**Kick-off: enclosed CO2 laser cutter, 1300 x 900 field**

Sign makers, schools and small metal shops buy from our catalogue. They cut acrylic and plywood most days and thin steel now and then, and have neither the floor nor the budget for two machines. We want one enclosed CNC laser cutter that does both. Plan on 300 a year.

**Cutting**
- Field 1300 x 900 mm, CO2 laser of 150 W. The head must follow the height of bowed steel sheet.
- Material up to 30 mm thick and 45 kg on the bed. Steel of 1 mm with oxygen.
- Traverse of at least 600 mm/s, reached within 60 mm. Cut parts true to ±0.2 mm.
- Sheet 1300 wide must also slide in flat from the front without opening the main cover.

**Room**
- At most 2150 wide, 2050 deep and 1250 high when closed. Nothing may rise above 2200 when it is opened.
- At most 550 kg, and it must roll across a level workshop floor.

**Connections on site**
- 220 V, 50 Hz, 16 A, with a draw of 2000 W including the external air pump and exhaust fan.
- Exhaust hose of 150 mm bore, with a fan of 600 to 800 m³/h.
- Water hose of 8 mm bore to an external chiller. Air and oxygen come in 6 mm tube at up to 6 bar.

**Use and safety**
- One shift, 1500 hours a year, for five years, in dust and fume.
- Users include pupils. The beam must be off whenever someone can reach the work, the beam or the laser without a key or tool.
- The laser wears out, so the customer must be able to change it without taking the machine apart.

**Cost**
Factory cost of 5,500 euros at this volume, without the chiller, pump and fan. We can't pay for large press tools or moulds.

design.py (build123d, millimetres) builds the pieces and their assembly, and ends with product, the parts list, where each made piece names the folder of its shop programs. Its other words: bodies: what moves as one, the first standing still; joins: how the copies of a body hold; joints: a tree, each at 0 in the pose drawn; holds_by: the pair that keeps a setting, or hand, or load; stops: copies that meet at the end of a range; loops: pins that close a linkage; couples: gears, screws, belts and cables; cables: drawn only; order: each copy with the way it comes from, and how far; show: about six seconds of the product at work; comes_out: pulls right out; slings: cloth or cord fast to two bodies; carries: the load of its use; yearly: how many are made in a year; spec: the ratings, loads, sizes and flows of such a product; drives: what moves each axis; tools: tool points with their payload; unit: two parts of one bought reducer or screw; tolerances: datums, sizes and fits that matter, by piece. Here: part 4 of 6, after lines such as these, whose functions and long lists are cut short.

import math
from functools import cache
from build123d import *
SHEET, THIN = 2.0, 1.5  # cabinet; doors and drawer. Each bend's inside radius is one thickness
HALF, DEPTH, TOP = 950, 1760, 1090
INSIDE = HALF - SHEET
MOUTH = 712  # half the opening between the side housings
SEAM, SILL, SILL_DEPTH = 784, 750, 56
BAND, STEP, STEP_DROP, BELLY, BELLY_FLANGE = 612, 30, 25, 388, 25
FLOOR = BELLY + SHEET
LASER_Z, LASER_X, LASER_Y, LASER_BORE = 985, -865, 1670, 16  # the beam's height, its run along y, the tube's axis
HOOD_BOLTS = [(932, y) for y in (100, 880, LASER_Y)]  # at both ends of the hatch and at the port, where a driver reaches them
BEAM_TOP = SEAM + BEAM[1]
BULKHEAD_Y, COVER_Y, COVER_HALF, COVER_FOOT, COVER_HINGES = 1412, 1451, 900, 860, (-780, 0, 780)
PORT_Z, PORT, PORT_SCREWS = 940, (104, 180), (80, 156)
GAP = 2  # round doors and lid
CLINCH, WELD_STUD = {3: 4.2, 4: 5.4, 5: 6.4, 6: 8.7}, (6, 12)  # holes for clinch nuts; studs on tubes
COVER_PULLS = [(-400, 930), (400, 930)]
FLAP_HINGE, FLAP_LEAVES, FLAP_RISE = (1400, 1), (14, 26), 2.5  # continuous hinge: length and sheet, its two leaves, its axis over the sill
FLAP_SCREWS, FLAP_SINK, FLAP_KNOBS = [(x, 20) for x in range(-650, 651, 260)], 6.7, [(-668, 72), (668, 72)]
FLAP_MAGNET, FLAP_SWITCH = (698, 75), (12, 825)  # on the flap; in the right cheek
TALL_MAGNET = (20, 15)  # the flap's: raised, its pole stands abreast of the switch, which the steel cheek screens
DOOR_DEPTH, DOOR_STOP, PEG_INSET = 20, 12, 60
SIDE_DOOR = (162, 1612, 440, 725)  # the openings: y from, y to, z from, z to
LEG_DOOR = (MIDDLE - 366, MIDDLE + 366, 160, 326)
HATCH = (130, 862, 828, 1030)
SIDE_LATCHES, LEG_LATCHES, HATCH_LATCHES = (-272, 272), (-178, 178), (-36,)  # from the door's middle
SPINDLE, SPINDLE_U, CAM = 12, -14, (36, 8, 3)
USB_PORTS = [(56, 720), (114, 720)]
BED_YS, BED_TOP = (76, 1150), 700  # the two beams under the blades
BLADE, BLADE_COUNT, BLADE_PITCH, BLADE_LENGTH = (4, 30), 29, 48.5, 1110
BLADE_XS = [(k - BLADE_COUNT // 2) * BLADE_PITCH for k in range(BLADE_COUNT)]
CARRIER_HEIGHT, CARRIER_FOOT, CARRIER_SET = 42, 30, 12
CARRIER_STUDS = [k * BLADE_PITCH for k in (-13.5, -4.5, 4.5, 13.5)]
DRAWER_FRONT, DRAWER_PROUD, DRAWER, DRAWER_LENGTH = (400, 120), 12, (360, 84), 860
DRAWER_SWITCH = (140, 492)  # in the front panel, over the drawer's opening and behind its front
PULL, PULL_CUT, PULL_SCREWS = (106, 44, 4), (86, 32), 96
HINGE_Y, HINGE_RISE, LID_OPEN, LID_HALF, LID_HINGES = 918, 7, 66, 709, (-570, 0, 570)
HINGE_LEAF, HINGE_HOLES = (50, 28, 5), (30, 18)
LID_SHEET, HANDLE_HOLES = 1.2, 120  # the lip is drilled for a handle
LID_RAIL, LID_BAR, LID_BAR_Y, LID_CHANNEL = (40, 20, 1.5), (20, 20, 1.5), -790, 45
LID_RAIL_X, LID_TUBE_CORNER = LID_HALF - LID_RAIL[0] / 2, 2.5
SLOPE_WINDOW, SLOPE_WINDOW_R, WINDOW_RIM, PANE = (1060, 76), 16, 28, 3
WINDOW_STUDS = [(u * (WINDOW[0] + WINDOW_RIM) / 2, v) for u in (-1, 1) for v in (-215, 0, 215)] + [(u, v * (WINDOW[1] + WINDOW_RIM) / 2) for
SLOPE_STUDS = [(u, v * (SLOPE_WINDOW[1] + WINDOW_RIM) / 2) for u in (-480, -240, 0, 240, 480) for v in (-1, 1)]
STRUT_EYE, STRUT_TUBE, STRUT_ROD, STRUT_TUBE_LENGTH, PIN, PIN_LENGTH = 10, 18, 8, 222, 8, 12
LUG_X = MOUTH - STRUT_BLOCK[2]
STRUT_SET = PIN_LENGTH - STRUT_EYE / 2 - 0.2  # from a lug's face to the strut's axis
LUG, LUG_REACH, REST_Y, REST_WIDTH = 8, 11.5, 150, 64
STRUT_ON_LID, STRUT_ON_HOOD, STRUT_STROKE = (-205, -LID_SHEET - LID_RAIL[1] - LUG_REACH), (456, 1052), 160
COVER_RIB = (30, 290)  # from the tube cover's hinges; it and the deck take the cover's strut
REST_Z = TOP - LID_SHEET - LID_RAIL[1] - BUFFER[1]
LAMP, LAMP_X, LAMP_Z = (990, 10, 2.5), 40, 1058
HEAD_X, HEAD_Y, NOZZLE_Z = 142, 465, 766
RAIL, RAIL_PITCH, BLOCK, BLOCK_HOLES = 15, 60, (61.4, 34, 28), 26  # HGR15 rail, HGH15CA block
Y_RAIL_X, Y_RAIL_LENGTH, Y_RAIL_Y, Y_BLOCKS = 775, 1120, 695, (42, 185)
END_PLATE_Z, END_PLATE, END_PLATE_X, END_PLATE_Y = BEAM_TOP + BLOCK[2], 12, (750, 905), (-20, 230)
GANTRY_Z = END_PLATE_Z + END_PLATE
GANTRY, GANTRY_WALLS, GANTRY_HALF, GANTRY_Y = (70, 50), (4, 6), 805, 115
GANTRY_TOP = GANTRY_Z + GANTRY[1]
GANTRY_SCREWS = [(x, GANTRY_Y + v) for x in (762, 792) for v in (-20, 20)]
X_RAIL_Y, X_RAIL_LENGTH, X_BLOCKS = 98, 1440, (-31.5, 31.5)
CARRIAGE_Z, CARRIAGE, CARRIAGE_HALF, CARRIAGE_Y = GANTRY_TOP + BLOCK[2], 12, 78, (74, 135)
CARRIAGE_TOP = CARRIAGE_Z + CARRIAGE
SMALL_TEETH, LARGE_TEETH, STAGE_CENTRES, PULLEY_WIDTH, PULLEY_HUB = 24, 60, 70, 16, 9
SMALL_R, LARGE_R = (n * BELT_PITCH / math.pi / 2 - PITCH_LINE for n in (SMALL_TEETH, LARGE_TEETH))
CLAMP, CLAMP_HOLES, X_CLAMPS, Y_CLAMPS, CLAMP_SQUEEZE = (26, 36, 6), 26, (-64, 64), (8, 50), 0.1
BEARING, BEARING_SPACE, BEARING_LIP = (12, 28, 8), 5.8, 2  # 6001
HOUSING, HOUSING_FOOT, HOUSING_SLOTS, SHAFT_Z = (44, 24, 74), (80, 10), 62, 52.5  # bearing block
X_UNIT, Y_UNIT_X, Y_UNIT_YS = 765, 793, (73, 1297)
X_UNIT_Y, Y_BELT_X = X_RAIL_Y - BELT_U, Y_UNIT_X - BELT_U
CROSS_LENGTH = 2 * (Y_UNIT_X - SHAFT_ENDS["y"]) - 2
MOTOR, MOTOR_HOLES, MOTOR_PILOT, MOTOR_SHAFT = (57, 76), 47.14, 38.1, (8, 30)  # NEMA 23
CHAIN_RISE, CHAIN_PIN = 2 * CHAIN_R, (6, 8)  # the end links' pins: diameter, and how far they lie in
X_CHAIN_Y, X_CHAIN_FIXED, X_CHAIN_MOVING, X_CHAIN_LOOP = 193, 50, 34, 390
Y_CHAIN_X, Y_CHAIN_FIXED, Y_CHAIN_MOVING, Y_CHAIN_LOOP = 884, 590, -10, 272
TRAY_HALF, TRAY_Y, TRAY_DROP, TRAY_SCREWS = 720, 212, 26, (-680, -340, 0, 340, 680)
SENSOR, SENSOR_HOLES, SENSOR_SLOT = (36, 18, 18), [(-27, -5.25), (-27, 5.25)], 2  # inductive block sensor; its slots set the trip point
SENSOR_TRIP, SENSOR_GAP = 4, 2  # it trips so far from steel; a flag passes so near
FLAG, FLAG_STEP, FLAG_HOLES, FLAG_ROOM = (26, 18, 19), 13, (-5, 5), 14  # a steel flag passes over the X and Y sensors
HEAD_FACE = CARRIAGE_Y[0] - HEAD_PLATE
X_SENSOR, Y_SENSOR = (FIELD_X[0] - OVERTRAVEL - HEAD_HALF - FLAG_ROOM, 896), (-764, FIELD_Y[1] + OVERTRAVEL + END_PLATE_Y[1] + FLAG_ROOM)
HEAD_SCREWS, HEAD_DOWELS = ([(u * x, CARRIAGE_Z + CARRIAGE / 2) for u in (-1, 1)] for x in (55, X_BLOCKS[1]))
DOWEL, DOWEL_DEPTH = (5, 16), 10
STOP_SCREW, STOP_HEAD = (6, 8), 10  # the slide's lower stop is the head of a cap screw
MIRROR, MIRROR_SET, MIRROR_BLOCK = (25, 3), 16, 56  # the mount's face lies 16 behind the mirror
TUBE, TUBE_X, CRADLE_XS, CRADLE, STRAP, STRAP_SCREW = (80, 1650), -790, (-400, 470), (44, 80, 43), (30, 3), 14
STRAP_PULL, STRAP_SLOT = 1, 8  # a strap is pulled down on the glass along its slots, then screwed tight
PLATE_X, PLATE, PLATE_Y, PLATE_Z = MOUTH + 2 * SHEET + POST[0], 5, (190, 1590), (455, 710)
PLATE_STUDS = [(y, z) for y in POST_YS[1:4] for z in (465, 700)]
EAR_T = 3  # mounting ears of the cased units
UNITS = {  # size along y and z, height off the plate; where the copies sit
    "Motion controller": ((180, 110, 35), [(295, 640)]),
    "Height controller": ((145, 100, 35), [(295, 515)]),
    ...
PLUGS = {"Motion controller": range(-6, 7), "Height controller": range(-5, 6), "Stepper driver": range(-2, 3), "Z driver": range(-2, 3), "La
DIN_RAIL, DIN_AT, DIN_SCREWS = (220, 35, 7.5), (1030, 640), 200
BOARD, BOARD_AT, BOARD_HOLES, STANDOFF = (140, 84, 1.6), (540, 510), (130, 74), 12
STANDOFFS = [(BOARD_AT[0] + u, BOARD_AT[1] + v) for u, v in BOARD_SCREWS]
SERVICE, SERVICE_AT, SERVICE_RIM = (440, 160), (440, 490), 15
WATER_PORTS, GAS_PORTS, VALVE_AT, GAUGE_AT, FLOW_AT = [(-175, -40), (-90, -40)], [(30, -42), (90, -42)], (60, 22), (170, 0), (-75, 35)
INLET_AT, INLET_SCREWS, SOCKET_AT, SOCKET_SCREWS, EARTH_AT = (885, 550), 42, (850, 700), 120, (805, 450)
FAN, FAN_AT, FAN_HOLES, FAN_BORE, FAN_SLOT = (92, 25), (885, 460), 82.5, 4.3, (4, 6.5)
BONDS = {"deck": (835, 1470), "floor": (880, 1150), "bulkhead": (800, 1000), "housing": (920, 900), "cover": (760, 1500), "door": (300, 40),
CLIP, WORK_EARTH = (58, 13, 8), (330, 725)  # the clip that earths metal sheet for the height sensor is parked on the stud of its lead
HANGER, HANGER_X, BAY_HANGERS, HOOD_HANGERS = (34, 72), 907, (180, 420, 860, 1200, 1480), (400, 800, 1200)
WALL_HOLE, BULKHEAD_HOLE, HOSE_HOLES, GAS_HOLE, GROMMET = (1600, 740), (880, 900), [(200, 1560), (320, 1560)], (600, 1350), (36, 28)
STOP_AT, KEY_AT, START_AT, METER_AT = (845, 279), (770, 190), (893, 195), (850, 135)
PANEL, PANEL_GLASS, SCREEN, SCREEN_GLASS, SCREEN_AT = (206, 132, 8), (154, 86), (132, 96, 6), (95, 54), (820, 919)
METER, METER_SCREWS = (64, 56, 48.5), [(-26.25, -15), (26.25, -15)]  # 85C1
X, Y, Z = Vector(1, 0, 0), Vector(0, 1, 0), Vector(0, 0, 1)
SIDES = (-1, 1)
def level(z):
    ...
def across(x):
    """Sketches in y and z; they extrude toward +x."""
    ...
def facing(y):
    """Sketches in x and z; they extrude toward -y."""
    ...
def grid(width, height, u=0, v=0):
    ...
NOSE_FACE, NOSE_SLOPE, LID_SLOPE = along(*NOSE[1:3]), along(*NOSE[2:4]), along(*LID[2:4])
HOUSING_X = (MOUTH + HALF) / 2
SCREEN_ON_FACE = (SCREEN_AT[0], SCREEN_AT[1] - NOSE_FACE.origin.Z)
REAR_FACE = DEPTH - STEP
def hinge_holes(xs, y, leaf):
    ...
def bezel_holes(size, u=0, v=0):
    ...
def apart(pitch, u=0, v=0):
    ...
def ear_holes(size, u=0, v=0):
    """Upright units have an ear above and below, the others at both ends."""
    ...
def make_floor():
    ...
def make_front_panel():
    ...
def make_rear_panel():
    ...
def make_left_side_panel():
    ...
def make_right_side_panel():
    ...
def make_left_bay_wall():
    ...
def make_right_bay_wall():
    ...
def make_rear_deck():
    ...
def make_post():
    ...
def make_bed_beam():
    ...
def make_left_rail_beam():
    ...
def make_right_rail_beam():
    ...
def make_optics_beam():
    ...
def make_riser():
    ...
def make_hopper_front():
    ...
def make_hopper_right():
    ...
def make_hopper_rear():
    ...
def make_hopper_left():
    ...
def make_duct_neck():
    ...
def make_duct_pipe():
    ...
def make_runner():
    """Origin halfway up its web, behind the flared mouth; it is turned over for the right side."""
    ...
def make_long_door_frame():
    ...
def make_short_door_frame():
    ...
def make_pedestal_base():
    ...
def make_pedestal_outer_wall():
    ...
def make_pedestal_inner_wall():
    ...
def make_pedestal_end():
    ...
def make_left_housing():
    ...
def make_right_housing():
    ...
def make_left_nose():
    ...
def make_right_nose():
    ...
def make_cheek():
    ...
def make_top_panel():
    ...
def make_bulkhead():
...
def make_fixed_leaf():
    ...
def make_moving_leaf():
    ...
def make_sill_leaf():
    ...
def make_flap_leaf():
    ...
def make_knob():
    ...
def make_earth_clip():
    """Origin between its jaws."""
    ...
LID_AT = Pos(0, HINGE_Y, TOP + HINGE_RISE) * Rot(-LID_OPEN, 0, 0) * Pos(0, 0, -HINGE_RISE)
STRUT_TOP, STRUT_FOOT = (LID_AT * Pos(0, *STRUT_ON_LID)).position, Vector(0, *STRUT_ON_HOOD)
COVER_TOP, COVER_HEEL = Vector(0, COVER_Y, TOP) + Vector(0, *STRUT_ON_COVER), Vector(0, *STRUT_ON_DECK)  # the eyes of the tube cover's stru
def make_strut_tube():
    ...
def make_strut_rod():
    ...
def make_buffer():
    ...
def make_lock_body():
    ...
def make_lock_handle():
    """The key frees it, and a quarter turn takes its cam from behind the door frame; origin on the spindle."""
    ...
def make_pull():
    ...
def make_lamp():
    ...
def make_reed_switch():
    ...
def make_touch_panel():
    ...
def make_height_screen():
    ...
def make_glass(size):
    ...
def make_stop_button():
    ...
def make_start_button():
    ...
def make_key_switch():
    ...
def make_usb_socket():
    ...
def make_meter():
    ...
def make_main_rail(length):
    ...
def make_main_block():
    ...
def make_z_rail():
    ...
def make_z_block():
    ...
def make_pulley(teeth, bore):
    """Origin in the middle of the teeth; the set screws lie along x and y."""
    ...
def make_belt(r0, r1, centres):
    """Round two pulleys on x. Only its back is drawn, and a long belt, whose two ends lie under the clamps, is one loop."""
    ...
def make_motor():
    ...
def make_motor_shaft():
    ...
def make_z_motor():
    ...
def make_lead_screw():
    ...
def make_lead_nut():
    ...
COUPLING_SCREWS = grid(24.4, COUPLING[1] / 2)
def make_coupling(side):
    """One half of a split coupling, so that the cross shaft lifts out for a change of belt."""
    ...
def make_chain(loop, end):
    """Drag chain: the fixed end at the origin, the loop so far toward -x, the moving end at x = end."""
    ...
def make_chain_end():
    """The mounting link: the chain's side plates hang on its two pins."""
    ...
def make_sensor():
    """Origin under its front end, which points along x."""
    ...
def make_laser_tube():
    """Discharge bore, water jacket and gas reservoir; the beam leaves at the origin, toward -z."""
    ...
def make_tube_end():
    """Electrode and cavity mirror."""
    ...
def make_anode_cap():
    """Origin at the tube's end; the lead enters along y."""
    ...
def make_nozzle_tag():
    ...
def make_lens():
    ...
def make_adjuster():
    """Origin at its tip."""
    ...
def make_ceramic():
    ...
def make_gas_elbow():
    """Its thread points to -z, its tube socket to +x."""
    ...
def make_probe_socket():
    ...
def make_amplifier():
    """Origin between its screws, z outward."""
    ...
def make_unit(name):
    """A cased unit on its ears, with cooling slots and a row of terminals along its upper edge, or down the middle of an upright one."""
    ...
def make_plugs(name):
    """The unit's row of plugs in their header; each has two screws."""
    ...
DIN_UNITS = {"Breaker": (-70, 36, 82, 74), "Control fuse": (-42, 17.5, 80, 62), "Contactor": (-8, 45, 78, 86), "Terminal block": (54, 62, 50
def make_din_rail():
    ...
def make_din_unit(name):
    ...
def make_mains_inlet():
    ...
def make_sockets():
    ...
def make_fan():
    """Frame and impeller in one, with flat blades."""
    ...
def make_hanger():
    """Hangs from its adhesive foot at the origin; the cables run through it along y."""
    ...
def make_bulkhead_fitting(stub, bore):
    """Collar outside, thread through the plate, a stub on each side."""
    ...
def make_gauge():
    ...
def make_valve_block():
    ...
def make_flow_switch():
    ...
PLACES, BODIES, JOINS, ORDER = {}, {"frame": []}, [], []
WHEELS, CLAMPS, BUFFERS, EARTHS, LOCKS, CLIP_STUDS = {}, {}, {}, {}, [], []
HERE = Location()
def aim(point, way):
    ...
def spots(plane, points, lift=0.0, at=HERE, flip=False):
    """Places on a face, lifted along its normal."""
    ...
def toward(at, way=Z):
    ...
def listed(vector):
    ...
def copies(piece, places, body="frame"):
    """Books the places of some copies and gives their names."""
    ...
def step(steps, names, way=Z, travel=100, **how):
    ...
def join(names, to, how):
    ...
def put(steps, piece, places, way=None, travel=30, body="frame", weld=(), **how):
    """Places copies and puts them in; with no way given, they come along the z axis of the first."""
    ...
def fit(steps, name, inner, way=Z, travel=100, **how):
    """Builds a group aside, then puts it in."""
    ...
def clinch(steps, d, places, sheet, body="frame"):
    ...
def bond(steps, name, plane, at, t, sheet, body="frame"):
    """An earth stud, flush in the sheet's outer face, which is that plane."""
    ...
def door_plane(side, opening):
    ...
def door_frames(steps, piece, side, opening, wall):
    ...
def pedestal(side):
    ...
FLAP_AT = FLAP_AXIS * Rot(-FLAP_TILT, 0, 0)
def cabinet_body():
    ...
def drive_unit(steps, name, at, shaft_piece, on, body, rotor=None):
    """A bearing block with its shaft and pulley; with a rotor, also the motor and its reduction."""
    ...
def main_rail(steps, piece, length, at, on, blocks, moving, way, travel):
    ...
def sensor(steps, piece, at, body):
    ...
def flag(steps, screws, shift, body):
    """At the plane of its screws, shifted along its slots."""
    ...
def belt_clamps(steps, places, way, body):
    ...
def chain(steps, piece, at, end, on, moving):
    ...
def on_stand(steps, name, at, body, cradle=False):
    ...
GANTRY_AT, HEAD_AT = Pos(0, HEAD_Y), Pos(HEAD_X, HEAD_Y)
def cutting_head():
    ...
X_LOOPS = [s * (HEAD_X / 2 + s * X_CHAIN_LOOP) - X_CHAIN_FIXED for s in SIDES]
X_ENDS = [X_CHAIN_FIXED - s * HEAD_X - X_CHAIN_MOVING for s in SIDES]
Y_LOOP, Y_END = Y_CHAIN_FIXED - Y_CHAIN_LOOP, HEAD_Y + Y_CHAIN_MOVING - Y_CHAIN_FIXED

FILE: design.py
def gantry():
    steps, on = [], "gantry"
    put(steps, "Gantry beam", GANTRY_AT * Pos(0, GANTRY_Y, GANTRY_Z + GANTRY[1] / 2), body=on)
    put(steps, "End plate", [GANTRY_AT * Pos(-Y_RAIL_X, 0, GANTRY_Z) * Rot(0, 180, 0), GANTRY_AT * Pos(Y_RAIL_X, 0, END_PLATE_Z)], -Z, body=on)
    put(steps, "Block screw", spots(level(END_PLATE_Z), [(s * x, y) for s in SIDES for x, y in GANTRY_SCREWS], at=GANTRY_AT, flip=True), body=on)
    BUFFERS["y"] = [put(steps, "Buffer", [GANTRY_AT * aim((side * Y_UNIT_X, y, END_PLATE_Z + END_PLATE / 2), s * Y) for side in SIDES], body=on)[1] for s, y in zip(SIDES, END_PLATE_Y)]
    main_rail(steps, "X rail", X_RAIL_LENGTH, GANTRY_AT * Pos(0, X_RAIL_Y, GANTRY_TOP), on, [HEAD_X + x for x in X_BLOCKS], "carriage", X, 750)
    rear = GANTRY_AT * Pos(0, GANTRY_Y + GANTRY[0] / 2, GANTRY_TOP)
    clinch(steps, 3, spots(level(-SHEET), TRAY_NUTS, at=rear, flip=True), put(steps, "Chain tray", rear, Y, body=on), on)
    put(steps, "Tray screw, thread lock", [rear * aim((x, SHEET, 9 - TRAY_DROP), Y) for x in TRAY_SCREWS], body=on)
    sensor(steps, "Home sensor", GANTRY_AT * facing(GANTRY_Y - GANTRY[0] / 2).location * Pos(*X_SENSOR), on)
    edge = END_PLATE_Z + END_PLATE / 2
    flag(steps, GANTRY_AT * Plane((Y_SENSOR[0], END_PLATE_Y[1], edge), x_dir=X, z_dir=Y).location, edge - (BEAM_TOP + SENSOR[2] + SENSOR_GAP) - FLAG_STEP, on)
    fit(ORDER, "gantry", steps, Z, 300)
    put(ORDER, "Rail screw", spots(level(GANTRY_Z), [p for s in SIDES for y in Y_BLOCKS for p in grid(BLOCK_HOLES, BLOCK_HOLES, s * Y_RAIL_X, y)], at=GANTRY_AT), body=on)


def x_axis():
    steps, on = ORDER, "gantry"
    WHEELS["x shaft"] = drive_unit(steps, "x drive", GANTRY_AT * Pos(X_UNIT, X_UNIT_Y, GANTRY_TOP), "X shaft", on, "x shaft", "x rotor")
    WHEELS["x idler"] = drive_unit(steps, "x idler", GANTRY_AT * Pos(-X_UNIT, X_UNIT_Y, GANTRY_TOP), "Idler shaft", on, "x idler")
    inner = []
    plate = put(inner, "Carriage plate", HEAD_AT * Pos(0, 0, CARRIAGE_Z), body="carriage")
    join(put(inner, "Head dowel", spots(facing(CARRIAGE_Y[0]), HEAD_DOWELS, -DOWEL_DEPTH, HEAD_AT), body="carriage"), plate, "press")
    BUFFERS["x"] = [put(inner, "Buffer", HEAD_AT * aim((s * CARRIAGE_HALF, X_UNIT_Y, CARRIAGE_Z + CARRIAGE / 2), s * X), body="carriage")[0] for s in SIDES]
    fit(steps, "carriage", inner, Z, 30)
    put(steps, "Carriage screw", spots(level(CARRIAGE_TOP - 4.5), CARRIAGE_SCREWS, at=HEAD_AT), body="carriage")
    put(steps, "X belt", GANTRY_AT * facing(X_RAIL_Y).location * Pos(-X_UNIT, GANTRY_TOP + SHAFT_Z), body=on, in_place="threaded")
    CLAMPS["x"] = belt_clamps(steps, [HEAD_AT * Pos(x, X_RAIL_Y, CARRIAGE_TOP) for x in X_CLAMPS], Y, "carriage")
    inner = []
    clinch(inner, 3, spots(level(GANTRY_TOP + CHAIN_RISE - SHEET), BRACKET_NUTS, at=HEAD_AT, flip=True), put(inner, "Chain bracket", HEAD_AT * Pos(0, 0, CARRIAGE_TOP), body="carriage"), "carriage")
    fit(steps, "bracket", inner, Z, 30)
    put(steps, "Tray screw, thread lock", spots(level(CARRIAGE_TOP + SHEET), BRACKET_SCREWS, at=HEAD_AT), body="carriage")
    fit(steps, "head", cutting_head(), -Y, 120)
    put(steps, "Head screw", spots(facing(HEAD_FACE), HEAD_SCREWS, at=HEAD_AT), body="carriage")
    for s, hand, end in zip(SIDES, ("Left", "Right"), X_ENDS):
        chain(steps, f"{hand} X chain", GANTRY_AT * Pos(s * X_CHAIN_FIXED, X_CHAIN_Y, GANTRY_TOP) * Rot(0, 0, 90 + 90 * s), end, on, "carriage")
    on_stand(steps, "mirror 2", GANTRY_AT * Pos(LASER_X, 0, GANTRY_Z), on)


def y_axis():
    unit_at = lambda side, y: Pos(side * Y_UNIT_X, y, BEAM_TOP) * Rot(0, 0, 90 * side)
    for side in SIDES:
        main_rail(ORDER, "Y rail", Y_RAIL_LENGTH, Pos(side * Y_RAIL_X, Y_RAIL_Y, BEAM_TOP) * Rot(0, 0, 90), "frame", [HEAD_Y + y - Y_RAIL_Y for y in Y_BLOCKS[::-1]], "gantry", -Y, 600)
    sensor(ORDER, "Home sensor", Pos(*Y_SENSOR, BEAM_TOP) * Rot(0, 0, -90), "frame")
    for side, hand in zip(SIDES, ("left", "right")):
        WHEELS[f"y {hand} idler"] = drive_unit(ORDER, f"y {hand} idler", unit_at(side, Y_UNIT_YS[0]), "Idler shaft", "frame", f"y {hand} idler")
    WHEELS["y left"] = drive_unit(ORDER, "y left", unit_at(-1, Y_UNIT_YS[1]), "Y shaft", "frame", "y shaft")
    middle = Pos(0, Y_UNIT_YS[1], BEAM_TOP + SHAFT_Z)
    ends = [middle * Plane((s * (CROSS_LENGTH / 2 + 0.5), 0, 0), x_dir=s * Y, z_dir=-s * X).location for s in SIDES]
    WHEELS["y shaft"] = drive_unit(ORDER, "y drive", unit_at(1, Y_UNIT_YS[1]), "Y shaft", "frame", "y shaft", "y rotor")
    cross = put(ORDER, "Cross shaft", middle * Rot(0, 90, 0), Z, 40, "y shaft")
    couplings = put(ORDER, "Coupling", ends, -Z, 20, "y shaft")
    put(ORDER, "Coupling cap", ends, Z, 20, "y shaft")
    put(ORDER, "Coupling screw, thread lock", [p for at in ends for p in spots(facing(-5), COUPLING_SCREWS, at=at)], body="y shaft")
    for coupling, unit in zip(couplings, ("y left", "y shaft")):
        join([coupling], cross + WHEELS[unit]["shaft"], "clamp")
    gantry()
    for side, hand in zip(SIDES, ("left", "right")):
        put(ORDER, "Y belt", across(side * Y_BELT_X).location * Pos(Y_UNIT_YS[0], BEAM_TOP + SHAFT_Z), in_place="threaded")
        CLAMPS[hand] = belt_clamps(ORDER, [GANTRY_AT * Pos(side * Y_BELT_X, y, GANTRY_Z) * Rot(0, 0, 90) for y in Y_CLAMPS], Z, "gantry")
    chain(ORDER, "Y chain", Pos(Y_CHAIN_X, Y_CHAIN_FIXED, SEAM) * Rot(0, 0, 90), Y_END, "frame", "gantry")


def nuts(places):
    put(ORDER, "Washer M6", places)
    put(ORDER, "Stud nut", [at * Pos(0, 0, 1.6) for at in places])


def bed():
    carriers = [Pos(0, y + s * CARRIER_SET, BED_TOP) * Rot(0, 0, 90 + 90 * s) for y, s in zip(BED_YS, SIDES)]
    names = put(ORDER, "Blade carrier", carriers, travel=120)
    nuts([p for at in carriers for p in spots(level(SHEET), [(x, CARRIER_SET + 8) for x in CARRIER_STUDS], at=at)])
    join(put(ORDER, "Blade", [Pos(x, sum(BED_YS) / 2, SILL - BLADE[1]) for x in BLADE_XS], travel=120), names, "rests")
    put(ORDER, "Earth nut", spots(across(MOUTH), [WORK_EARTH], flip=True), path=[[-14, 0, 0], [0, 0, 100]])
    join(put(ORDER, "Earth clip", spots(across(MOUTH - CLIP[2] - 6), [WORK_EARTH]), path=[[-10, 0, 0], [0, 0, 100]]), CLIP_STUDS, "clamp")


def flap():
    steps, on = [], "flap"
    plate = put(steps, "Flap", FLAP_AT, body=on)
    put(steps, "Knob", spots(level(FLAP_FACE), FLAP_KNOBS, at=FLAP_AT), body=on)
    join(put(steps, "Flap magnet", spots(level(FLAP_RISE), [FLAP_MAGNET], at=FLAP_AT, flip=True), body=on), plate, "glue")
    fit(ORDER, "flap", steps, Z, 100)
    put(ORDER, "Flap screw", spots(level(FLAP_FACE), FLAP_SCREWS, at=FLAP_AT), body=on)


def laser():
    on_stand(ORDER, "mirror 1", Pos(LASER_X, LASER_Y, GANTRY_Z) * Rot(0, 0, -90), "frame")
    for k, x in enumerate(CRADLE_XS):
        on_stand(ORDER, f"cradle {k + 1}", Pos(x, LASER_Y, BEAM_TOP) * Rot(0, 0, -90), "frame", cradle=True)
    axis = Plane((TUBE_X, LASER_Y, LASER_Z), x_dir=Z, z_dir=X).location
    glass, ends = copies("Laser tube", axis), copies("Tube end", [axis, axis * Pos(0, 0, TUBE[1]) * Rot(180, 0, 0)])
    step(ORDER, glass + ends, Z, 120)
    join(ends, glass, "glue")
    join(put(ORDER, "Anode cap", axis * Pos(0, 0, TUBE[1]), travel=60), ends[1:], "press")
    join(put(ORDER, "Tube strap", [Pos(x, LASER_Y, LASER_Z - STRAP_PULL) * Rot(0, 0, -90) for x in CRADLE_XS], travel=120), glass, "tie")
    for s in SIDES:
        holes = [aim((x, LASER_Y + s * (CRADLE[1] / 2 + STRAP[1]), CRADLE_Z + STRAP_SCREW + 6), s * Y) for x in CRADLE_XS]
        put(ORDER, "Washer M5", holes)
        put(ORDER, "Strap screw", [at * Pos(0, 0, 1) for at in holes])


def panel_control(steps, piece, places, **how):
    put(steps, piece, places, travel=50)
    put(steps, "Panel nut", [at * Pos(0, 0, -SHEET) * Rot(180, 0, 0) for at in places], travel=50, **how)


def hood():
    steps, shells, noses, rests = [], [], {}, []
    wall = put(steps, "Bulkhead", HERE)
    bond(steps, "bulkhead", facing(BULKHEAD_Y), BONDS["bulkhead"], SHEET, wall)
    for side, hand in zip(SIDES, ("Left", "Right")):
        inner = []
        shell = put(inner, f"{hand} housing", HERE)
        if side > 0:
            bond(inner, "housing", across(HALF), BONDS["housing"], SHEET, shell)
        door_frames(inner, "Short door frame", side, HATCH, shell)
        put(inner, "Strut block", Plane((side * MOUTH, *STRUT_ON_HOOD), x_dir=Y, z_dir=-side * X).location, weld=shell)
        noses[side] = put(inner, f"{hand} nose", Pos(side * HOUSING_X), -Y, 130, weld=shell)
        put(inner, "Cheek", Pos(MOUTH if side > 0 else -MOUTH - SHEET), -side * X, weld=shell + noses[side])
        rests.append(Pos(side * MOUTH, REST_Y, REST_Z) * Rot(0, 0, 90 - 90 * side))
        put(inner, "Lid rest", rests[-1], -side * X, weld=shell)
        fit(steps, f"{hand.lower()} housing", inner, -Y, DEPTH - 1300 + DEPTH)
        join(shell, wall, "weld")
        clinch(steps, 5, spots(level(TOP - SHEET), hinge_holes([side * COVER_HINGES[2]], COVER_Y, -1), flip=True), shell)  # with a hand squeezer, over the near edge
        clinch(steps, 4, spots(Plane((side * INSIDE, LASER_Y, PORT_Z), x_dir=Y, z_dir=-side * X), grid(*PORT_SCREWS)), shell)
        shells += shell
    inner = []
    roof = put(inner, "Top panel", HERE)
    clinch(inner, 5, spots(level(TOP - SHEET), hinge_holes(LID_HINGES, HINGE_Y, 1) + hinge_holes(COVER_HINGES[1:2], COVER_Y, -1), flip=True), roof)
    fit(steps, "roof", inner, Z, 100)
    join(roof, shells + wall, "weld")
    put(steps, "Hood rear", HERE, Y, 60, weld=shells)
    put(steps, "Grommet", spots(facing(BULKHEAD_Y), [BULKHEAD_HOLE]))
    BUFFERS["lid"] = put(steps, "Buffer", [at * Pos(LID_RAIL_X - MOUTH, -16) for at in rests])[1]
    put(steps, "Window nut", [at * Pos(LID_RAIL_X - MOUTH, -16, -3) * Rot(180, 0, 0) for at in rests])
    join(put(steps, "Cable hanger", [Pos(HANGER_X, y, TOP - SHEET) for y in HOOD_HANGERS], path=[[0, 0, -100], [-100, 0, 0], [0, 0, -250]]), shells[1:], "glue")
    for at, t in ((rests[1] * Pos(LID_RAIL_X - MOUTH, 16), 3), (Pos(*COVER_SWITCH, COVER_FOOT), SHEET), (aim((MOUTH, *FLAP_SWITCH), -X), SHEET)):
        put(steps, "Reed switch", at)
        put(steps, "Switch nut", at * Pos(0, 0, -t) * Rot(180, 0, 0))
    join(put(steps, "Lamp", facing(HINGE_Y + GAP).location * Pos(LAMP_X, LAMP_Z)), roof, "glue")
    join(put(steps, "Notice plate", Pos(-HOUSING_X) * NOSE_SLOPE.location), noses[-1], "glue")
    for piece, size, glass, lift, at in (("Touch panel", PANEL, "Touch glass", 11, Pos(HOUSING_X) * NOSE_SLOPE.location), ("Height screen", SCREEN, "Screen glass", 0, NOSE_FACE.location * Pos(*SCREEN_ON_FACE))):
        case, front = copies(piece, at), copies(glass, at * Pos(0, lift, size[2] - 2))
        step(steps, case + front, toward(at), 40)
        join(front, case, "glue")
        put(steps, "Screw M3x6", spots(level(-SHEET), bezel_holes(size), at=at, flip=True), travel=140)
    for piece, at in (("Stop button", STOP_AT), ("Key switch", KEY_AT), ("Start button", START_AT)):
        panel_control(steps, piece, [Pos(*at, TOP)])
    put(steps, "Milliammeter", Pos(*METER_AT, TOP), travel=40)
    put(steps, "Screw M3x6", spots(level(TOP - SHEET), METER_SCREWS, at=Pos(*METER_AT), flip=True))
    fit(ORDER, "hood", steps, Z, 350)
    for side in SIDES:
        for x, y in HOOD_BOLTS:  # through the hatch, or through the port behind the bulkhead
            way = [[0, 0, 130], [0, -60, 0]][:1 + (HATCH[1] < y < BULKHEAD_Y)] + [[side * 60, 0, 0]]
            put(ORDER, "Washer M6", Pos(side * x, y, SEAM + SHEET), path=way)
            put(ORDER, "Cabinet bolt", Pos(side * x, y, SEAM + SHEET + 1.6), path=way)


PLATE_FACE = across(PLATE_X + PLATE)
SERVICE_FACE = Plane((SERVICE_AT[0], REAR_FACE + SHEET, SERVICE_AT[1]), x_dir=X, z_dir=-Y)
outward = lambda x, z, y=REAR_FACE: Plane((x, y, z), x_dir=-X, z_dir=Y)


def electrics():
    steps = []
    plate = put(steps, "Electrics plate", across(PLATE_X).location)
    join(put(steps, "Standoff", spots(across(PLATE_X), STANDOFFS), -X), plate, "press")
    put(steps, "Interlock board", spots(across(PLATE_X + STANDOFF), [BOARD_AT]))
    put(steps, "Screw M3x6", spots(across(PLATE_X + STANDOFF + BOARD[2]), STANDOFFS))
    top_hat = put(steps, "DIN rail", spots(PLATE_FACE, [DIN_AT]))
    for name, (u, *_) in DIN_UNITS.items():
        join(put(steps, name, spots(PLATE_FACE, [(DIN_AT[0] + u, DIN_AT[1])]), Y, 90 - u), top_hat, "clamp")
    put(steps, "Panel screw", spots(PLATE_FACE, apart(DIN_SCREWS, *DIN_AT), 1))
    for name, (size, places) in UNITS.items():
        for at in spots(PLATE_FACE, places):
            step(steps, copies(name, at) + (copies(f"{name} plugs", at) if name in PLUGS else []), X, 30)
        put(steps, "Unit screw, thread lock", spots(PLATE_FACE, [p for at in places for p in ear_holes(size, *at)], EAR_T))
    panel_control(ORDER, "USB socket", spots(across(HALF), USB_PORTS), path=[[-50, 0, 0], [0, 200, -100], [100, 0, 0]])
    put(ORDER, "Mains inlet", outward(*INLET_AT).location, travel=40)
    put(ORDER, "Inlet screw", spots(outward(*INLET_AT), apart(INLET_SCREWS), 3))
    put(ORDER, "Fan", facing(REAR_FACE - SHEET).location * Pos(*FAN_AT), path=[[0, -40, 0], [0, 0, 60], [0, -200, 0], [200, 0, 0]])  # through the side door
    put(ORDER, "Fan screw", spots(outward(*FAN_AT), grid(FAN_HOLES, FAN_HOLES)), travel=40)
    put(ORDER, "Sockets", outward(*SOCKET_AT, DEPTH).location, travel=40)
    put(ORDER, "Socket screw", spots(outward(*SOCKET_AT, DEPTH), apart(SOCKET_SCREWS), 7))
    put(ORDER, "Earth nut", spots(outward(*EARTH_AT), [(0, 0)], -SHEET, flip=True))
    fit(ORDER, "electrics", steps, X, 220)
    nuts(spots(PLATE_FACE, PLATE_STUDS))
    steps = []
    put(steps, "Service plate", SERVICE_FACE.location)
    for piece, ports in (("Water fitting", WATER_PORTS), ("Gas fitting", GAS_PORTS), ("Gas gauge", [GAUGE_AT])):
        put(steps, piece, spots(SERVICE_FACE, ports, flip=True), travel=50)
        put(steps, "Fitting nut", spots(SERVICE_FACE, ports, SHEET), travel=50)
    put(steps, "Valve block", spots(SERVICE_FACE, [VALVE_AT], SHEET))
    put(steps, "Flow switch", spots(SERVICE_FACE, [FLOW_AT], SHEET))
    put(steps, "Screw M4x8", spots(SERVICE_FACE, VALVE_SCREWS + FLOW_SCREWS, flip=True))
    fit(ORDER, "services", steps, Y, 80)
    put(ORDER, "Panel screw", spots(SERVICE_FACE, grid(SERVICE[0] - SERVICE_RIM, SERVICE[1] - SERVICE_RIM), flip=True))


def hinges(fixed, moving, xs, body):
    for x in xs:
        step(ORDER, copies("Fixed leaf", fixed * Pos(x)) + copies("Moving leaf", moving * Pos(x), body), (Z + toward(moving)).normalized(), 40)
    put(ORDER, "Hinge screw", spots(level(HINGE_LEAF[2]), hinge_holes(xs, 0, 1), at=fixed), travel=13)
    put(ORDER, "Hinge screw", spots(level(HINGE_LEAF[2]), hinge_holes(xs, 0, -1), at=moving), travel=13, body=body)


def strut(steps, piece, name, top, foot, x, side, on):
    """Between two lugs whose faces lie at x, and that lie to that side of it. Its top is pinned in these steps; gives the place of its foot's pin."""
    line, shift = (foot - top).normalized(), X * (x - side * STRUT_SET)
    upper, lower = (aim(end + X * x, -side * X) for end in (top, foot))
    put(ORDER, "Strut washer", lower)
    put(steps, "Strut washer", upper, body=on)
    tube, rod = (Plane(end + shift, x_dir=X, z_dir=way).location for end, way in ((top, line), (foot, -line)))
    step(steps, copies(f"{piece} tube", tube, f"{name} strut tube") + copies(f"{piece} rod", rod, f"{name} strut rod"), -side * X, 60)
    put(steps, "Strut pin, thread lock", upper, travel=40, body=on)
    return lower


def lid():
    steps, on, down, axis = [], "lid", toward(LID_AT, -Z), -LID_SHEET - LID_RAIL[1] / 2
    skin = put(steps, "Lid skin", LID_AT, body=on)
    clinch(steps, 5, spots(level(-LID_SHEET), hinge_holes(LID_HINGES, 0, -1), at=LID_AT, flip=True), skin, on)
    knee = lambda s: LID_AT * Pos(s * LID_RAIL_X, LID_UNDER[3][0] + KINK_SET, axis)
    slant = toward(LID_AT, Y * 0.3 - Z).normalized()
    slopes = put(steps, "Lid slope rail", [knee(s) * Rot(2 * LID_MITRE, 0, 180) for s in SIDES], slant, 60, on, skin)
    rails = put(steps, "Lid side rail", [knee(s) for s in SIDES], slant, 60, on, skin)
    JOINS.extend([a, b, "weld"] for a, b in zip(rails, slopes))
    bars = put(steps, "Lid channel", LID_AT * Pos(0, -GAP - LID_CHANNEL / 2, -LID_SHEET), down, 60, on, skin + rails)
    bars += put(steps, "Lid cross bar", LID_AT * Pos(CROSS_BAR_LENGTH / 2, LID_BAR_Y, axis) * Rot(0, 0, 90), down, 60, on, skin + rails)
    put(steps, "Lid centre bar", LID_AT * Pos(0, LID_BAR_Y + LID_BAR[0] / 2, axis), down, 60, on, skin + bars)
    for s, tube in zip(SIDES, rails):
        put(steps, "Strut lug", LID_AT * Plane((s * LUG_X, *STRUT_ON_LID), x_dir=s * Y, z_dir=s * X).location, down, 30, on, [tube])
    windows = [(LID_AT * Pos(*at), WINDOW_STUDS, "Pane", "Retainer") for at in WINDOWS] + [(LID_AT * LID_SLOPE.location, SLOPE_STUDS, "Slope pane", "Slope retainer")]
    for at, studs, pane, frame in windows:
        join(put(steps, "Window stud", spots(level(0), studs, at=at, flip=True), toward(at), body=on), skin, "press")
        put(steps, pane, at * Pos(0, 0, -LID_SHEET - PANE), toward(at, -Z), body=on)
        put(steps, frame, at * Pos(0, 0, -2 * LID_SHEET - PANE), toward(at, -Z), body=on)
        put(steps, "Window nut", spots(level(-2 * LID_SHEET - PANE), studs, at=at, flip=True), body=on)
    join(put(steps, "Magnet", LID_AT * Pos(LID_RAIL_X, REST_Y + 16 - HINGE_Y, 2 * axis + LID_SHEET) * Rot(180, 0, 0), body=on), rails[1:], "glue")
    fit(ORDER, "lid", steps, Z, 100)
    hinges(Pos(0, HINGE_Y, TOP), LID_AT, LID_HINGES, on)
    for s, hand in zip(SIDES, ("left", "right")):
        put(ORDER, "Strut pin, thread lock", strut(ORDER, "Strut", hand, STRUT_TOP, STRUT_FOOT, s * LUG_X, s, on), travel=40)


def tube_cover():
    steps, at, on = [], Pos(0, COVER_Y, TOP), "tube cover"
    cover = put(steps, "Tube cover", at, body=on)
    clinch(steps, 5, spots(level(-SHEET), hinge_holes(COVER_HINGES, 0, 1), at=at, flip=True), cover, on)
    bond(steps, "cover", level(TOP), BONDS["cover"], SHEET, cover, on)
    rib = put(steps, "Cover rib", at * Pos(0, COVER_RIB[0], -SHEET - LID_BAR[1] / 2), -Z, 60, on, cover)
    put(steps, "Strut lug", Plane(COVER_TOP - X * (LUG / 2), x_dir=Y, z_dir=X).location, -Z, 30, on, rib)
    join(put(steps, "Magnet", Pos(*COVER_SWITCH, COVER_FOOT + SHEET), body=on), cover, "glue")
    pulls = [Plane((x, DEPTH, z), x_dir=-X, z_dir=Y).location for x, z in COVER_PULLS]
    put(steps, "Pull", pulls, body=on)
    put(steps, "Screw M3x5", [p for at in pulls for p in spots(level(-SHEET), apart(PULL_SCREWS), at=at, flip=True)], body=on)
    pin = strut(steps, "Cover strut", "cover", COVER_TOP, COVER_HEEL, -LUG / 2, 1, on)
    fit(ORDER, "tube cover", steps, Z, 350)
    hinges(at * Rot(0, 0, 180), at * Rot(0, 0, 180), COVER_HINGES, on)
    put(ORDER, "Strut pin, thread lock", pin, path=[[-40, 0, 0], [0, 0, PORT_Z - 40 - COVER_HEEL.Z], [HALF - 10, 0, 0], [0, LASER_Y - COVER_HEEL.Y, 0], [150, 0, 0]])
    for side in SIDES:
        port = Plane((side * HALF, LASER_Y, PORT_Z), x_dir=side * Y, z_dir=side * X)
        put(ORDER, "Port cover", port.location)
        put(ORDER, "Panel screw", spots(port, grid(*PORT_SCREWS), THIN))


def doors():
    for side, hand in zip(SIDES, ("Left", "Right")):
        for piece, opening, latches in (("Pedestal door", LEG_DOOR, LEG_LATCHES), ("Side door", SIDE_DOOR, SIDE_LATCHES), (f"{hand} hatch", HATCH, [side * u for u in HATCH_LATCHES])):
            steps, plane = [], door_plane(side, opening)
            leaf = put(steps, piece, plane.location)
            pegs = [plane.location * aim((s * (door_size(opening)[0] + GAP - PEG_INSET), THIN, -DOOR_DEPTH / 2), -Y) for s in SIDES]
            join(put(steps, "Door peg", pegs, Z, 12), leaf, "press")
            if piece in ("Side door", "Right hatch"):
                name = piece.split()[1]
                bond(steps, name, plane, BONDS[name], THIN, leaf)
            locks = put(steps, "Lock body", spots(plane, latch_spots(opening, latches)), travel=40)
            put(steps, "Screw M3x5", spots(plane, latch_holes(latch_spots(opening, latches)), -THIN, flip=True))
            fit(ORDER, f"{hand.lower()} {piece.lower().split()[-2]} door", steps, turn={"at": listed(plane.origin), "axis": [0, side, 0], "angle": 14}, path=[[0, 0, 8], [side * 80, 0, 0]])
            for lock, at in zip(locks, spots(plane, [(u + SPINDLE_U, v) for u, v in latch_spots(opening, latches)])):
                name, pivot = f"lock {len(LOCKS) + 1}", {"at": listed(at.position), "axis": [-side, 0, 0]}
                handle = put(ORDER, "Lock handle", at, body=name, turn={**pivot, "angle": 90}, path=[[side * 40, 0, 0]])
                LOCKS.append({"name": name, "type": "hinge", "on": "frame", "moves": name, **pivot, "range": [0, 90], "holds_by": [lock, *handle]})


DRAWER_AT = facing(STEP - DRAWER_PROUD).location * Pos(0, BELLY + 1 + DRAWER_FRONT[1] / 2)

def drawer():
    steps = []
    tray = put(steps, "Drawer tray", Pos(0, STEP - DRAWER_PROUD + THIN, FLOOR + SHEET), body="drawer")
    front = put(steps, "Drawer front", DRAWER_AT, body="drawer", weld=tray)
    join(put(steps, "Magnet", facing(STEP - DRAWER_PROUD + THIN).location * Pos(*DRAWER_SWITCH) * Rot(180, 0, 0), body="drawer"), front, "glue")
    put(steps, "Pull", DRAWER_AT, body="drawer")
    put(steps, "Screw M3x5", spots(level(-THIN), apart(PULL_SCREWS), at=DRAWER_AT, flip=True), body="drawer")
    switch = facing(STEP).location * Pos(*DRAWER_SWITCH)
    put(ORDER, "Reed switch", switch)
    put(ORDER, "Switch nut", switch * Pos(0, 0, -SHEET) * Rot(180, 0, 0), path=[[0, 20, 0], [0, 0, -30], [0, -100, 0]])  # through the drawer's opening
    fit(ORDER, "drawer", steps, -Y, DRAWER_LENGTH + 40)


pedestal(-1)
pedestal(1)
for stage in (cabinet_body, bed, flap, y_axis, x_axis, laser, hood, electrics, lid, tube_cover, doors, drawer):
    stage()

if __name__ == "__main__":
    assembly = Compound(children=[
        *[at * make_floor() for at in PLACES["Floor"]],  # Floor
        *[at * make_front_panel() for at in PLACES["Front panel"]],  # Front panel
        *[at * make_rear_panel() for at in PLACES["Rear panel"]],  # Rear panel
        *[at * make_left_side_panel() for at in PLACES["Left side panel"]],  # Left side panel
        *[at * make_right_side_panel() for at in PLACES["Right side panel"]],  # Right side panel
        *[at * make_left_bay_wall() for at in PLACES["Left bay wall"]],  # Left bay wall
        *[at * make_right_bay_wall() for at in PLACES["Right bay wall"]],  # Right bay wall
        *[at * make_rear_deck() for at in PLACES["Rear deck"]],  # Rear deck
        *[at * make_hopper_front() for at in PLACES["Hopper front"]],  # Hopper front
        *[at * make_hopper_right() for at in PLACES["Hopper right"]],  # Hopper right
        *[at * make_hopper_rear() for at in PLACES["Hopper rear"]],  # Hopper rear
        *[at * make_hopper_left() for at in PLACES["Hopper left"]],  # Hopper left
        *[at * make_post() for at in PLACES["Post"]],  # Post
        *[at * make_strut_block() for at in PLACES["Strut block"]],  # Strut block
        *[at * make_bed_beam() for at in PLACES["Bed beam"]],  # Bed beam
        *[at * make_left_rail_beam() for at in PLACES["Left rail beam"]],  # Left rail beam
        *[at * make_right_rail_beam() for at in PLACES["Right rail beam"]],  # Right rail beam
        *[at * make_optics_beam() for at in PLACES["Optics beam"]],  # Optics beam
        *[at * make_riser() for at in PLACES["Riser"]],  # Riser
        *[at * make_duct_neck() for at in PLACES["Duct neck"]],  # Duct neck
        *[at * make_duct_pipe() for at in PLACES["Duct pipe"]],  # Duct pipe
        *[at * make_pedestal_base() for at in PLACES["Pedestal base"]],  # Pedestal base
        *[at * make_runner() for at in PLACES["Runner"]],  # Runner
        *[at * make_long_door_frame() for at in PLACES["Long door frame"]],  # Long door frame
        *[at * make_short_door_frame() for at in PLACES["Short door frame"]],  # Short door frame
        *[at * make_pedestal_outer_wall() for at in PLACES["Pedestal outer wall"]],  # Pedestal outer wall
        *[at * make_pedestal_inner_wall() for at in PLACES["Pedestal inner wall"]],  # Pedestal inner wall
        *[at * make_pedestal_end() for at in PLACES["Pedestal end"]],  # Pedestal end
        *[at * make_left_housing() for at in PLACES["Left housing"]],  # Left housing
        *[at * make_right_housing() for at in PLACES["Right housing"]],  # Right housing
        *[at * make_left_nose() for at in PLACES["Left nose"]],  # Left nose
        *[at * make_right_nose() for at in PLACES["Right nose"]],  # Right nose
        *[at * make_cheek() for at in PLACES["Cheek"]],  # Cheek
        *[at * make_top_panel() for at in PLACES["Top panel"]],  # Top panel
        *[at * make_hood_rear() for at in PLACES["Hood rear"]],  # Hood rear
        *[at * make_lid_rest() for at in PLACES["Lid rest"]],  # Lid rest
        *[at * make_tube_cover() for at in PLACES["Tube cover"]],  # Tube cover
        *[at * make_cover_rib() for at in PLACES["Cover rib"]],  # Cover rib
        *[at * make_flap() for at in PLACES["Flap"]],  # Flap
        *[at * make_drawer_tray() for at in PLACES["Drawer tray"]],  # Drawer tray
        *[at * make_drawer_front() for at in PLACES["Drawer front"]],  # Drawer front
        *[at * make_lid_skin() for at in PLACES["Lid skin"]],  # Lid skin
        *[at * make_lid_channel() for at in PLACES["Lid channel"]],  # Lid channel
        *[at * make_retainer() for at in PLACES["Retainer"]],  # Retainer
        *[at * make_slope_retainer() for at in PLACES["Slope retainer"]],  # Slope retainer
        *[at * make_service_plate() for at in PLACES["Service plate"]],  # Service plate
        *[at * make_bulkhead() for at in PLACES["Bulkhead"]],  # Bulkhead
        *[at * make_blade_carrier() for at in PLACES["Blade carrier"]],  # Blade carrier
        *[at * make_lid_side_rail() for at in PLACES["Lid side rail"]],  # Lid side rail
        *[at * make_lid_slope_rail() for at in PLACES["Lid slope rail"]],  # Lid slope rail
        *[at * make_lid_cross_bar() for at in PLACES["Lid cross bar"]],  # Lid cross bar
        *[at * make_lid_centre_bar() for at in PLACES["Lid centre bar"]],  # Lid centre bar
        *[at * make_strut_lug() for at in PLACES["Strut lug"]],  # Strut lug
        *[at * make_port_cover() for at in PLACES["Port cover"]],  # Port cover
        *[at * make_side_door() for at in PLACES["Side door"]],  # Side door
        *[at * make_pedestal_door() for at in PLACES["Pedestal door"]],  # Pedestal door
        *[at * make_left_hatch() for at in PLACES["Left hatch"]],  # Left hatch
        *[at * make_right_hatch() for at in PLACES["Right hatch"]],  # Right hatch
        *[at * make_notice_plate() for at in PLACES["Notice plate"]],  # Notice plate
        *[at * make_pane() for at in PLACES["Pane"]],  # Pane
        *[at * make_slope_pane() for at in PLACES["Slope pane"]],  # Slope pane
        *[at * make_blade() for at in PLACES["Blade"]],  # Blade
        *[at * make_gantry_beam() for at in PLACES["Gantry beam"]],  # Gantry beam
        *[at * make_bearing_block() for at in PLACES["Bearing block"]],  # Bearing block
        *[at * make_bearing_cap() for at in PLACES["Bearing cap"]],  # Bearing cap
        *[at * make_motor_plate() for at in PLACES["Motor plate"]],  # Motor plate
        *[at * make_belt_clamp() for at in PLACES["Belt clamp"]],  # Belt clamp
        *[at * make_end_plate() for at in PLACES["End plate"]],  # End plate
        *[at * make_mirror_block() for at in PLACES["Mirror block"]],  # Mirror block
        *[at * make_carriage_plate() for at in PLACES["Carriage plate"]],  # Carriage plate
        *[at * make_head_plate() for at in PLACES["Head plate"]],  # Head plate
        *[at * make_chain_tray() for at in PLACES["Chain tray"]],  # Chain tray
        *[at * make_chain_bracket() for at in PLACES["Chain bracket"]],  # Chain bracket
        *[at * make_idler_shaft() for at in PLACES["Idler shaft"]],  # Idler shaft
        *[at * make_x_shaft() for at in PLACES["X shaft"]],  # X shaft
        *[at * make_y_shaft() for at in PLACES["Y shaft"]],  # Y shaft
        *[at * make_cross_shaft() for at in PLACES["Cross shaft"]],  # Cross shaft
        *[at * make_head_block() for at in PLACES["Head block"]],  # Head block
        *[at * make_slide() for at in PLACES["Slide"]],  # Slide
        *[at * make_lens_barrel() for at in PLACES["Lens barrel"]],  # Lens barrel
        *[at * make_lens_ring() for at in PLACES["Lens ring"]],  # Lens ring
        *[at * make_focus_ring() for at in PLACES["Focus ring"]],  # Focus ring
        *[at * make_nozzle_holder() for at in PLACES["Nozzle holder"]],  # Nozzle holder
        *[at * make_nozzle_cone() for at in PLACES["Nozzle cone"]],  # Nozzle cone
        *[at * make_nozzle() for at in PLACES["Nozzle"]],  # Nozzle
        *[at * make_mirror_cell() for at in PLACES["Mirror cell"]],  # Mirror cell
        *[at * make_mirror_plug() for at in PLACES["Mirror plug"]],  # Mirror plug
        *[at * make_spacer_ring() for at in PLACES["Spacer ring"]],  # Spacer ring
        *[at * make_mirror_spring() for at in PLACES["Mirror spring"]],  # Mirror spring
        *[at * make_optics_stand() for at in PLACES["Optics stand"]],  # Optics stand
        *[at * make_stand_top() for at in PLACES["Stand top"]],  # Stand top
        *[at * make_cradle() for at in PLACES["Cradle"]],  # Cradle
        *[at * make_tube_strap() for at in PLACES["Tube strap"]],  # Tube strap
        *[at * make_sensor_flag() for at in PLACES["Sensor flag"]],  # Sensor flag
        *[at * make_sensor_pad() for at in PLACES["Sensor pad"]],  # Sensor pad
        *[at * make_electrics_plate() for at in PLACES["Electrics plate"]],  # Electrics plate
        *[at * make_interlock_board() for at in PLACES["Interlock board"]],  # Interlock board
        *[at * make_foot() for at in PLACES["Foot"]],  # Foot
        *[at * make_nut(16, 24, 13) for at in PLACES["Foot nut"]],  # Foot nut
        *[at * make_caster_fork() for at in PLACES["Caster fork"]],  # Caster fork
        *[at * make_caster_wheel() for at in PLACES["Caster wheel"]],  # Caster wheel
        *[at * make_fixed_leaf() for at in PLACES["Fixed leaf"]],  # Fixed leaf
        *[at * make_moving_leaf() for at in PLACES["Moving leaf"]],  # Moving leaf
        *[at * make_sill_leaf() for at in PLACES["Sill leaf"]],  # Sill leaf
        *[at * make_flap_leaf() for at in PLACES["Flap leaf"]],  # Flap leaf
        *[at * make_knob() for at in PLACES["Knob"]],  # Knob
        *[at * make_earth_clip() for at in PLACES["Earth clip"]],  # Earth clip
        *[at * make_strut_tube() for at in PLACES["Strut tube"]],  # Strut tube
        *[at * make_strut_rod() for at in PLACES["Strut rod"]],  # Strut rod
        *[at * make_strut_tube() for at in PLACES["Cover strut tube"]],  # Cover strut tube
        *[at * make_strut_rod() for at in PLACES["Cover strut rod"]],  # Cover strut rod
        *[at * make_shoulder_screw(PIN_LENGTH) for at in PLACES["Strut pin, thread lock"]],  # Strut pin, thread lock
        *[at * make_disc(*WELD_STUD) for at in PLACES["Weld stud"]],  # Weld stud
        *[at * make_hanger() for at in PLACES["Cable hanger"]],  # Cable hanger
        *[at * make_fan() for at in PLACES["Fan"]],  # Fan
        *[at * make_anode_cap() for at in PLACES["Anode cap"]],  # Anode cap
        *[at * make_nozzle_tag() for at in PLACES["Nozzle tag"]],  # Nozzle tag
        *[at * make_buffer() for at in PLACES["Buffer"]],  # Buffer
        *[at * make_grommet() for at in PLACES["Grommet"]],  # Grommet
        *[at * make_lock_handle() for at in PLACES["Lock handle"]],  # Lock handle
        *[at * make_lock_body() for at in PLACES["Lock body"]],  # Lock body
        *[at * make_pull() for at in PLACES["Pull"]],  # Pull
        *[at * make_lamp() for at in PLACES["Lamp"]],  # Lamp
        *[at * make_reed_switch() for at in PLACES["Reed switch"]],  # Reed switch
        *[at * make_touch_panel() for at in PLACES["Touch panel"]],  # Touch panel
        *[at * make_glass(PANEL_GLASS) for at in PLACES["Touch glass"]],  # Touch glass
        *[at * make_height_screen() for at in PLACES["Height screen"]],  # Height screen
        *[at * make_glass(SCREEN_GLASS) for at in PLACES["Screen glass"]],  # Screen glass
        *[at * make_stop_button() for at in PLACES["Stop button"]],  # Stop button
        *[at * make_key_switch() for at in PLACES["Key switch"]],  # Key switch
        *[at * make_start_button() for at in PLACES["Start button"]],  # Start button
        *[at * make_usb_socket() for at in PLACES["USB socket"]],  # USB socket
        *[at * make_nut(22, 27, 5) for at in PLACES["Panel nut"]],  # Panel nut
        *[at * make_meter() for at in PLACES["Milliammeter"]],  # Milliammeter
        *[at * make_main_rail(Y_RAIL_LENGTH) for at in PLACES["Y rail"]],  # Y rail
        *[at * make_main_rail(X_RAIL_LENGTH) for at in PLACES["X rail"]],  # X rail
        *[at * make_main_block() for at in PLACES["Rail block"]],  # Rail block
        *[at * make_z_rail() for at in PLACES["Z rail"]],  # Z rail
        *[at * make_z_block() for at in PLACES["Z block"]],  # Z block
        *[at * make_pulley(SMALL_TEETH, BEARING[0]) for at in PLACES["Belt pulley"]],  # Belt pulley
        *[at * make_pulley(SMALL_TEETH, MOTOR_SHAFT[0]) for at in PLACES["Motor pulley"]],  # Motor pulley
        *[at * make_pulley(LARGE_TEETH, BEARING[0]) for at in PLACES["Large pulley"]],  # Large pulley
        *[at * make_belt(SMALL_R, SMALL_R, 2 * X_UNIT) for at in PLACES["X belt"]],  # X belt
        *[at * make_belt(SMALL_R, SMALL_R, Y_UNIT_YS[1] - Y_UNIT_YS[0]) for at in PLACES["Y belt"]],  # Y belt
        *[at * make_belt(LARGE_R, SMALL_R, STAGE_CENTRES) for at in PLACES["Reduction belt"]],  # Reduction belt
        *[at * make_motor() for at in PLACES["Motor"]],  # Motor
        *[at * make_motor_shaft() for at in PLACES["Motor shaft"]],  # Motor shaft
        *[at * make_z_motor() for at in PLACES["Z motor"]],  # Z motor
        *[at * make_lead_screw() for at in PLACES["Lead screw"]],  # Lead screw
        *[at * make_lead_nut() for at in PLACES["Lead nut"]],  # Lead nut
        *[at * make_coupling(-1) for at in PLACES["Coupling cap"]],  # Coupling cap
        *[at * make_coupling(1) for at in PLACES["Coupling"]],  # Coupling
        *[at * make_chain(X_LOOPS[0], X_ENDS[0]) for at in PLACES["Left X chain"]],  # Left X chain
        *[at * make_chain(X_LOOPS[1], X_ENDS[1]) for at in PLACES["Right X chain"]],  # Right X chain
        *[at * make_chain(Y_LOOP, Y_END) for at in PLACES["Y chain"]],  # Y chain
        *[at * make_chain_end() for at in PLACES["Chain end"]],  # Chain end
        *[at * make_sensor() for at in PLACES["Limit sensor"]],  # Limit sensor
        *[at * make_sensor() for at in PLACES["Home sensor"]],  # Home sensor
        *[at * make_laser_tube() for at in PLACES["Laser tube"]],  # Laser tube
        *[at * make_tube_end() for at in PLACES["Tube end"]],  # Tube end
        *[at * make_disc(*MIRROR) for at in PLACES["Mirror"]],  # Mirror
        *[at * make_lens() for at in PLACES["Lens"]],  # Lens
        *[at * make_adjuster() for at in PLACES["Adjuster"]],  # Adjuster
        *[at * make_ceramic() for at in PLACES["Ceramic ring"]],  # Ceramic ring
        *[at * make_gas_elbow() for at in PLACES["Gas elbow"]],  # Gas elbow
        *[at * make_probe_socket() for at in PLACES["Probe socket"]],  # Probe socket
        *[at * make_amplifier() for at in PLACES["Gap amplifier"]],  # Gap amplifier
        *[at * make_unit("Motion controller") for at in PLACES["Motion controller"]],  # Motion controller
        *[at * make_plugs("Motion controller") for at in PLACES["Motion controller plugs"]],  # Motion controller plugs
        *[at * make_unit("Height controller") for at in PLACES["Height controller"]],  # Height controller
        *[at * make_plugs("Height controller") for at in PLACES["Height controller plugs"]],  # Height controller plugs
        *[at * make_unit("Stepper driver") for at in PLACES["Stepper driver"]],  # Stepper driver
        *[at * make_plugs("Stepper driver") for at in PLACES["Stepper driver plugs"]],  # Stepper driver plugs
        *[at * make_unit("Z driver") for at in PLACES["Z driver"]],  # Z driver
        *[at * make_plugs("Z driver") for at in PLACES["Z driver plugs"]],  # Z driver plugs
        *[at * make_unit("Motor supply") for at in PLACES["Motor supply"]],  # Motor supply
        *[at * make_unit("Control supply") for at in PLACES["Control supply"]],  # Control supply
        *[at * make_unit("Mains filter") for at in PLACES["Mains filter"]],  # Mains filter
        *[at * make_unit("Laser supply") for at in PLACES["Laser supply"]],  # Laser supply
        *[at * make_plugs("Laser supply") for at in PLACES["Laser supply plugs"]],  # Laser supply plugs
        *[at * make_din_rail() for at in PLACES["DIN rail"]],  # DIN rail
        *[at * make_din_unit("Breaker") for at in PLACES["Breaker"]],  # Breaker
        *[at * make_din_unit("Control fuse") for at in PLACES["Control fuse"]],  # Control fuse
        *[at * make_din_unit("Contactor") for at in PLACES["Contactor"]],  # Contactor
        *[at * make_din_unit("Terminal block") for at in PLACES["Terminal block"]],  # Terminal block
        *[at * make_mains_inlet() for at in PLACES["Mains inlet"]],  # Mains inlet
        *[at * make_sockets() for at in PLACES["Sockets"]],  # Sockets
        *[at * make_bulkhead_fitting(9, 6) for at in PLACES["Water fitting"]],  # Water fitting
        *[at * make_bulkhead_fitting(12, 6) for at in PLACES["Gas fitting"]],  # Gas fitting
        *[at * make_gauge() for at in PLACES["Gas gauge"]],  # Gas gauge
        *[at * make_valve_block() for at in PLACES["Valve block"]],  # Valve block
        *[at * make_flow_switch() for at in PLACES["Flow switch"]],  # Flow switch
        *[at * make_sleeve(BEARING[0], 17.1, BEARING[2]) for at in PLACES["Bearing inner ring"]],  # Bearing inner ring
        *[at * make_sleeve(17.7, *BEARING[1:]) for at in PLACES["Bearing outer ring"]],  # Bearing outer ring
        *[at * make_o_ring(17.5, 1.5) for at in PLACES["Lens seal"]],  # Lens seal
        *[at * make_o_ring(27.5, 1.5) for at in PLACES["Holder seal"]],  # Holder seal
        *[at * make_disc(20, 3) for at in PLACES["Magnet"]],  # Magnet
        *[at * make_disc(*TALL_MAGNET) for at in PLACES["Flap magnet"]],  # Flap magnet
        *[at * make_cap_screw(6, 12) for at in PLACES["Cabinet bolt"]],  # Cabinet bolt
        *[at * make_cap_screw(6, 20) for at in PLACES["Block screw"]],  # Block screw
        *[at * make_cap_screw(6, 16) for at in PLACES["Stand screw"]],  # Stand screw
        *[at * make_cap_screw(6, 12) for at in PLACES["Height screw"]],  # Height screw
        *[at * make_cap_screw(5, 20) for at in PLACES["Motor screw"]],  # Motor screw
        *[at * make_cap_screw(5, 16) for at in PLACES["Tower screw"]],  # Tower screw
        *[at * make_cap_screw(6, 20) for at in PLACES["Head screw"]],  # Head screw
        *[at * make_cap_screw(*STOP_SCREW) for at in PLACES["Z stop screw, thread lock"]],  # Z stop screw, thread lock
        *[at * make_cap_screw(5, 16) for at in PLACES["Strap screw"]],  # Strap screw
        *[at * make_cap_screw(4, 16) for at in PLACES["Cradle screw"]],  # Cradle screw
        *[at * make_cap_screw(3, 8) for at in PLACES["Flag screw, thread lock"]],  # Flag screw, thread lock
        *[at * make_cap_screw(4, 16) for at in PLACES["Rail screw"]],  # Rail screw
        *[at * make_cap_screw(4, 12) for at in PLACES["Cap screw"]],  # Cap screw
        *[at * make_cap_screw(4, 12) for at in PLACES["Carriage screw"]],  # Carriage screw
        *[at * make_cap_screw(4, 12) for at in PLACES["Clamp screw"]],  # Clamp screw
        *[at * make_cap_screw(4, 12) for at in PLACES["Coupling screw, thread lock"]],  # Coupling screw, thread lock
        *[at * make_cap_screw(4, 10) for at in PLACES["Stand top screw"]],  # Stand top screw
        *[at * make_cap_screw(4, 8) for at in PLACES["Screw M4x8"]],  # Screw M4x8
        *[at * make_cap_screw(4, 8) for at in PLACES["Tray screw, thread lock"]],  # Tray screw, thread lock
        *[at * make_cap_screw(3, 10) for at in PLACES["Z rail screw"]],  # Z rail screw
        *[at * make_cap_screw(3, 12) for at in PLACES["Ear screw"]],  # Ear screw
        *[at * make_cap_screw(3, 12) for at in PLACES["Z motor screw"]],  # Z motor screw
        *[at * make_cap_screw(3, 16) for at in PLACES["Barrel screw"]],  # Barrel screw
        *[at * make_cap_screw(3, 16) for at in PLACES["Nut screw"]],  # Nut screw
        *[at * make_cap_screw(3, 20) for at in PLACES["Sensor screw"]],  # Sensor screw
        *[at * make_cap_screw(3, 25) for at in PLACES["Amplifier screw"]],  # Amplifier screw
        *[at * make_cap_screw(3, 25) for at in PLACES["Spring screw, thread lock"]],  # Spring screw, thread lock
        *[at * make_button_screw(4, 6) for at in PLACES["Panel screw"]],  # Panel screw
        *[at * make_button_screw(4, 8) for at in PLACES["Unit screw, thread lock"]],  # Unit screw, thread lock
        *[at * make_tapping_screw(5.5, 13) for at in PLACES["Fan screw"]],  # Fan screw
        *[at * make_button_screw(3, 8) for at in PLACES["Inlet screw"]],  # Inlet screw
        *[at * make_button_screw(4, 12) for at in PLACES["Socket screw"]],  # Socket screw
        *[at * make_button_screw(3, 6) for at in PLACES["Chain screw, thread lock"]],  # Chain screw, thread lock
        *[at * make_button_screw(3, 6) for at in PLACES["Screw M3x6"]],  # Screw M3x6
        *[at * make_button_screw(3, 5) for at in PLACES["Screw M3x5"]],  # Screw M3x5
        *[at * make_countersunk_screw(5, 10) for at in PLACES["Hinge screw"]],  # Hinge screw
        *[at * make_countersunk_screw(3, 6) for at in PLACES["Flap screw"]],  # Flap screw
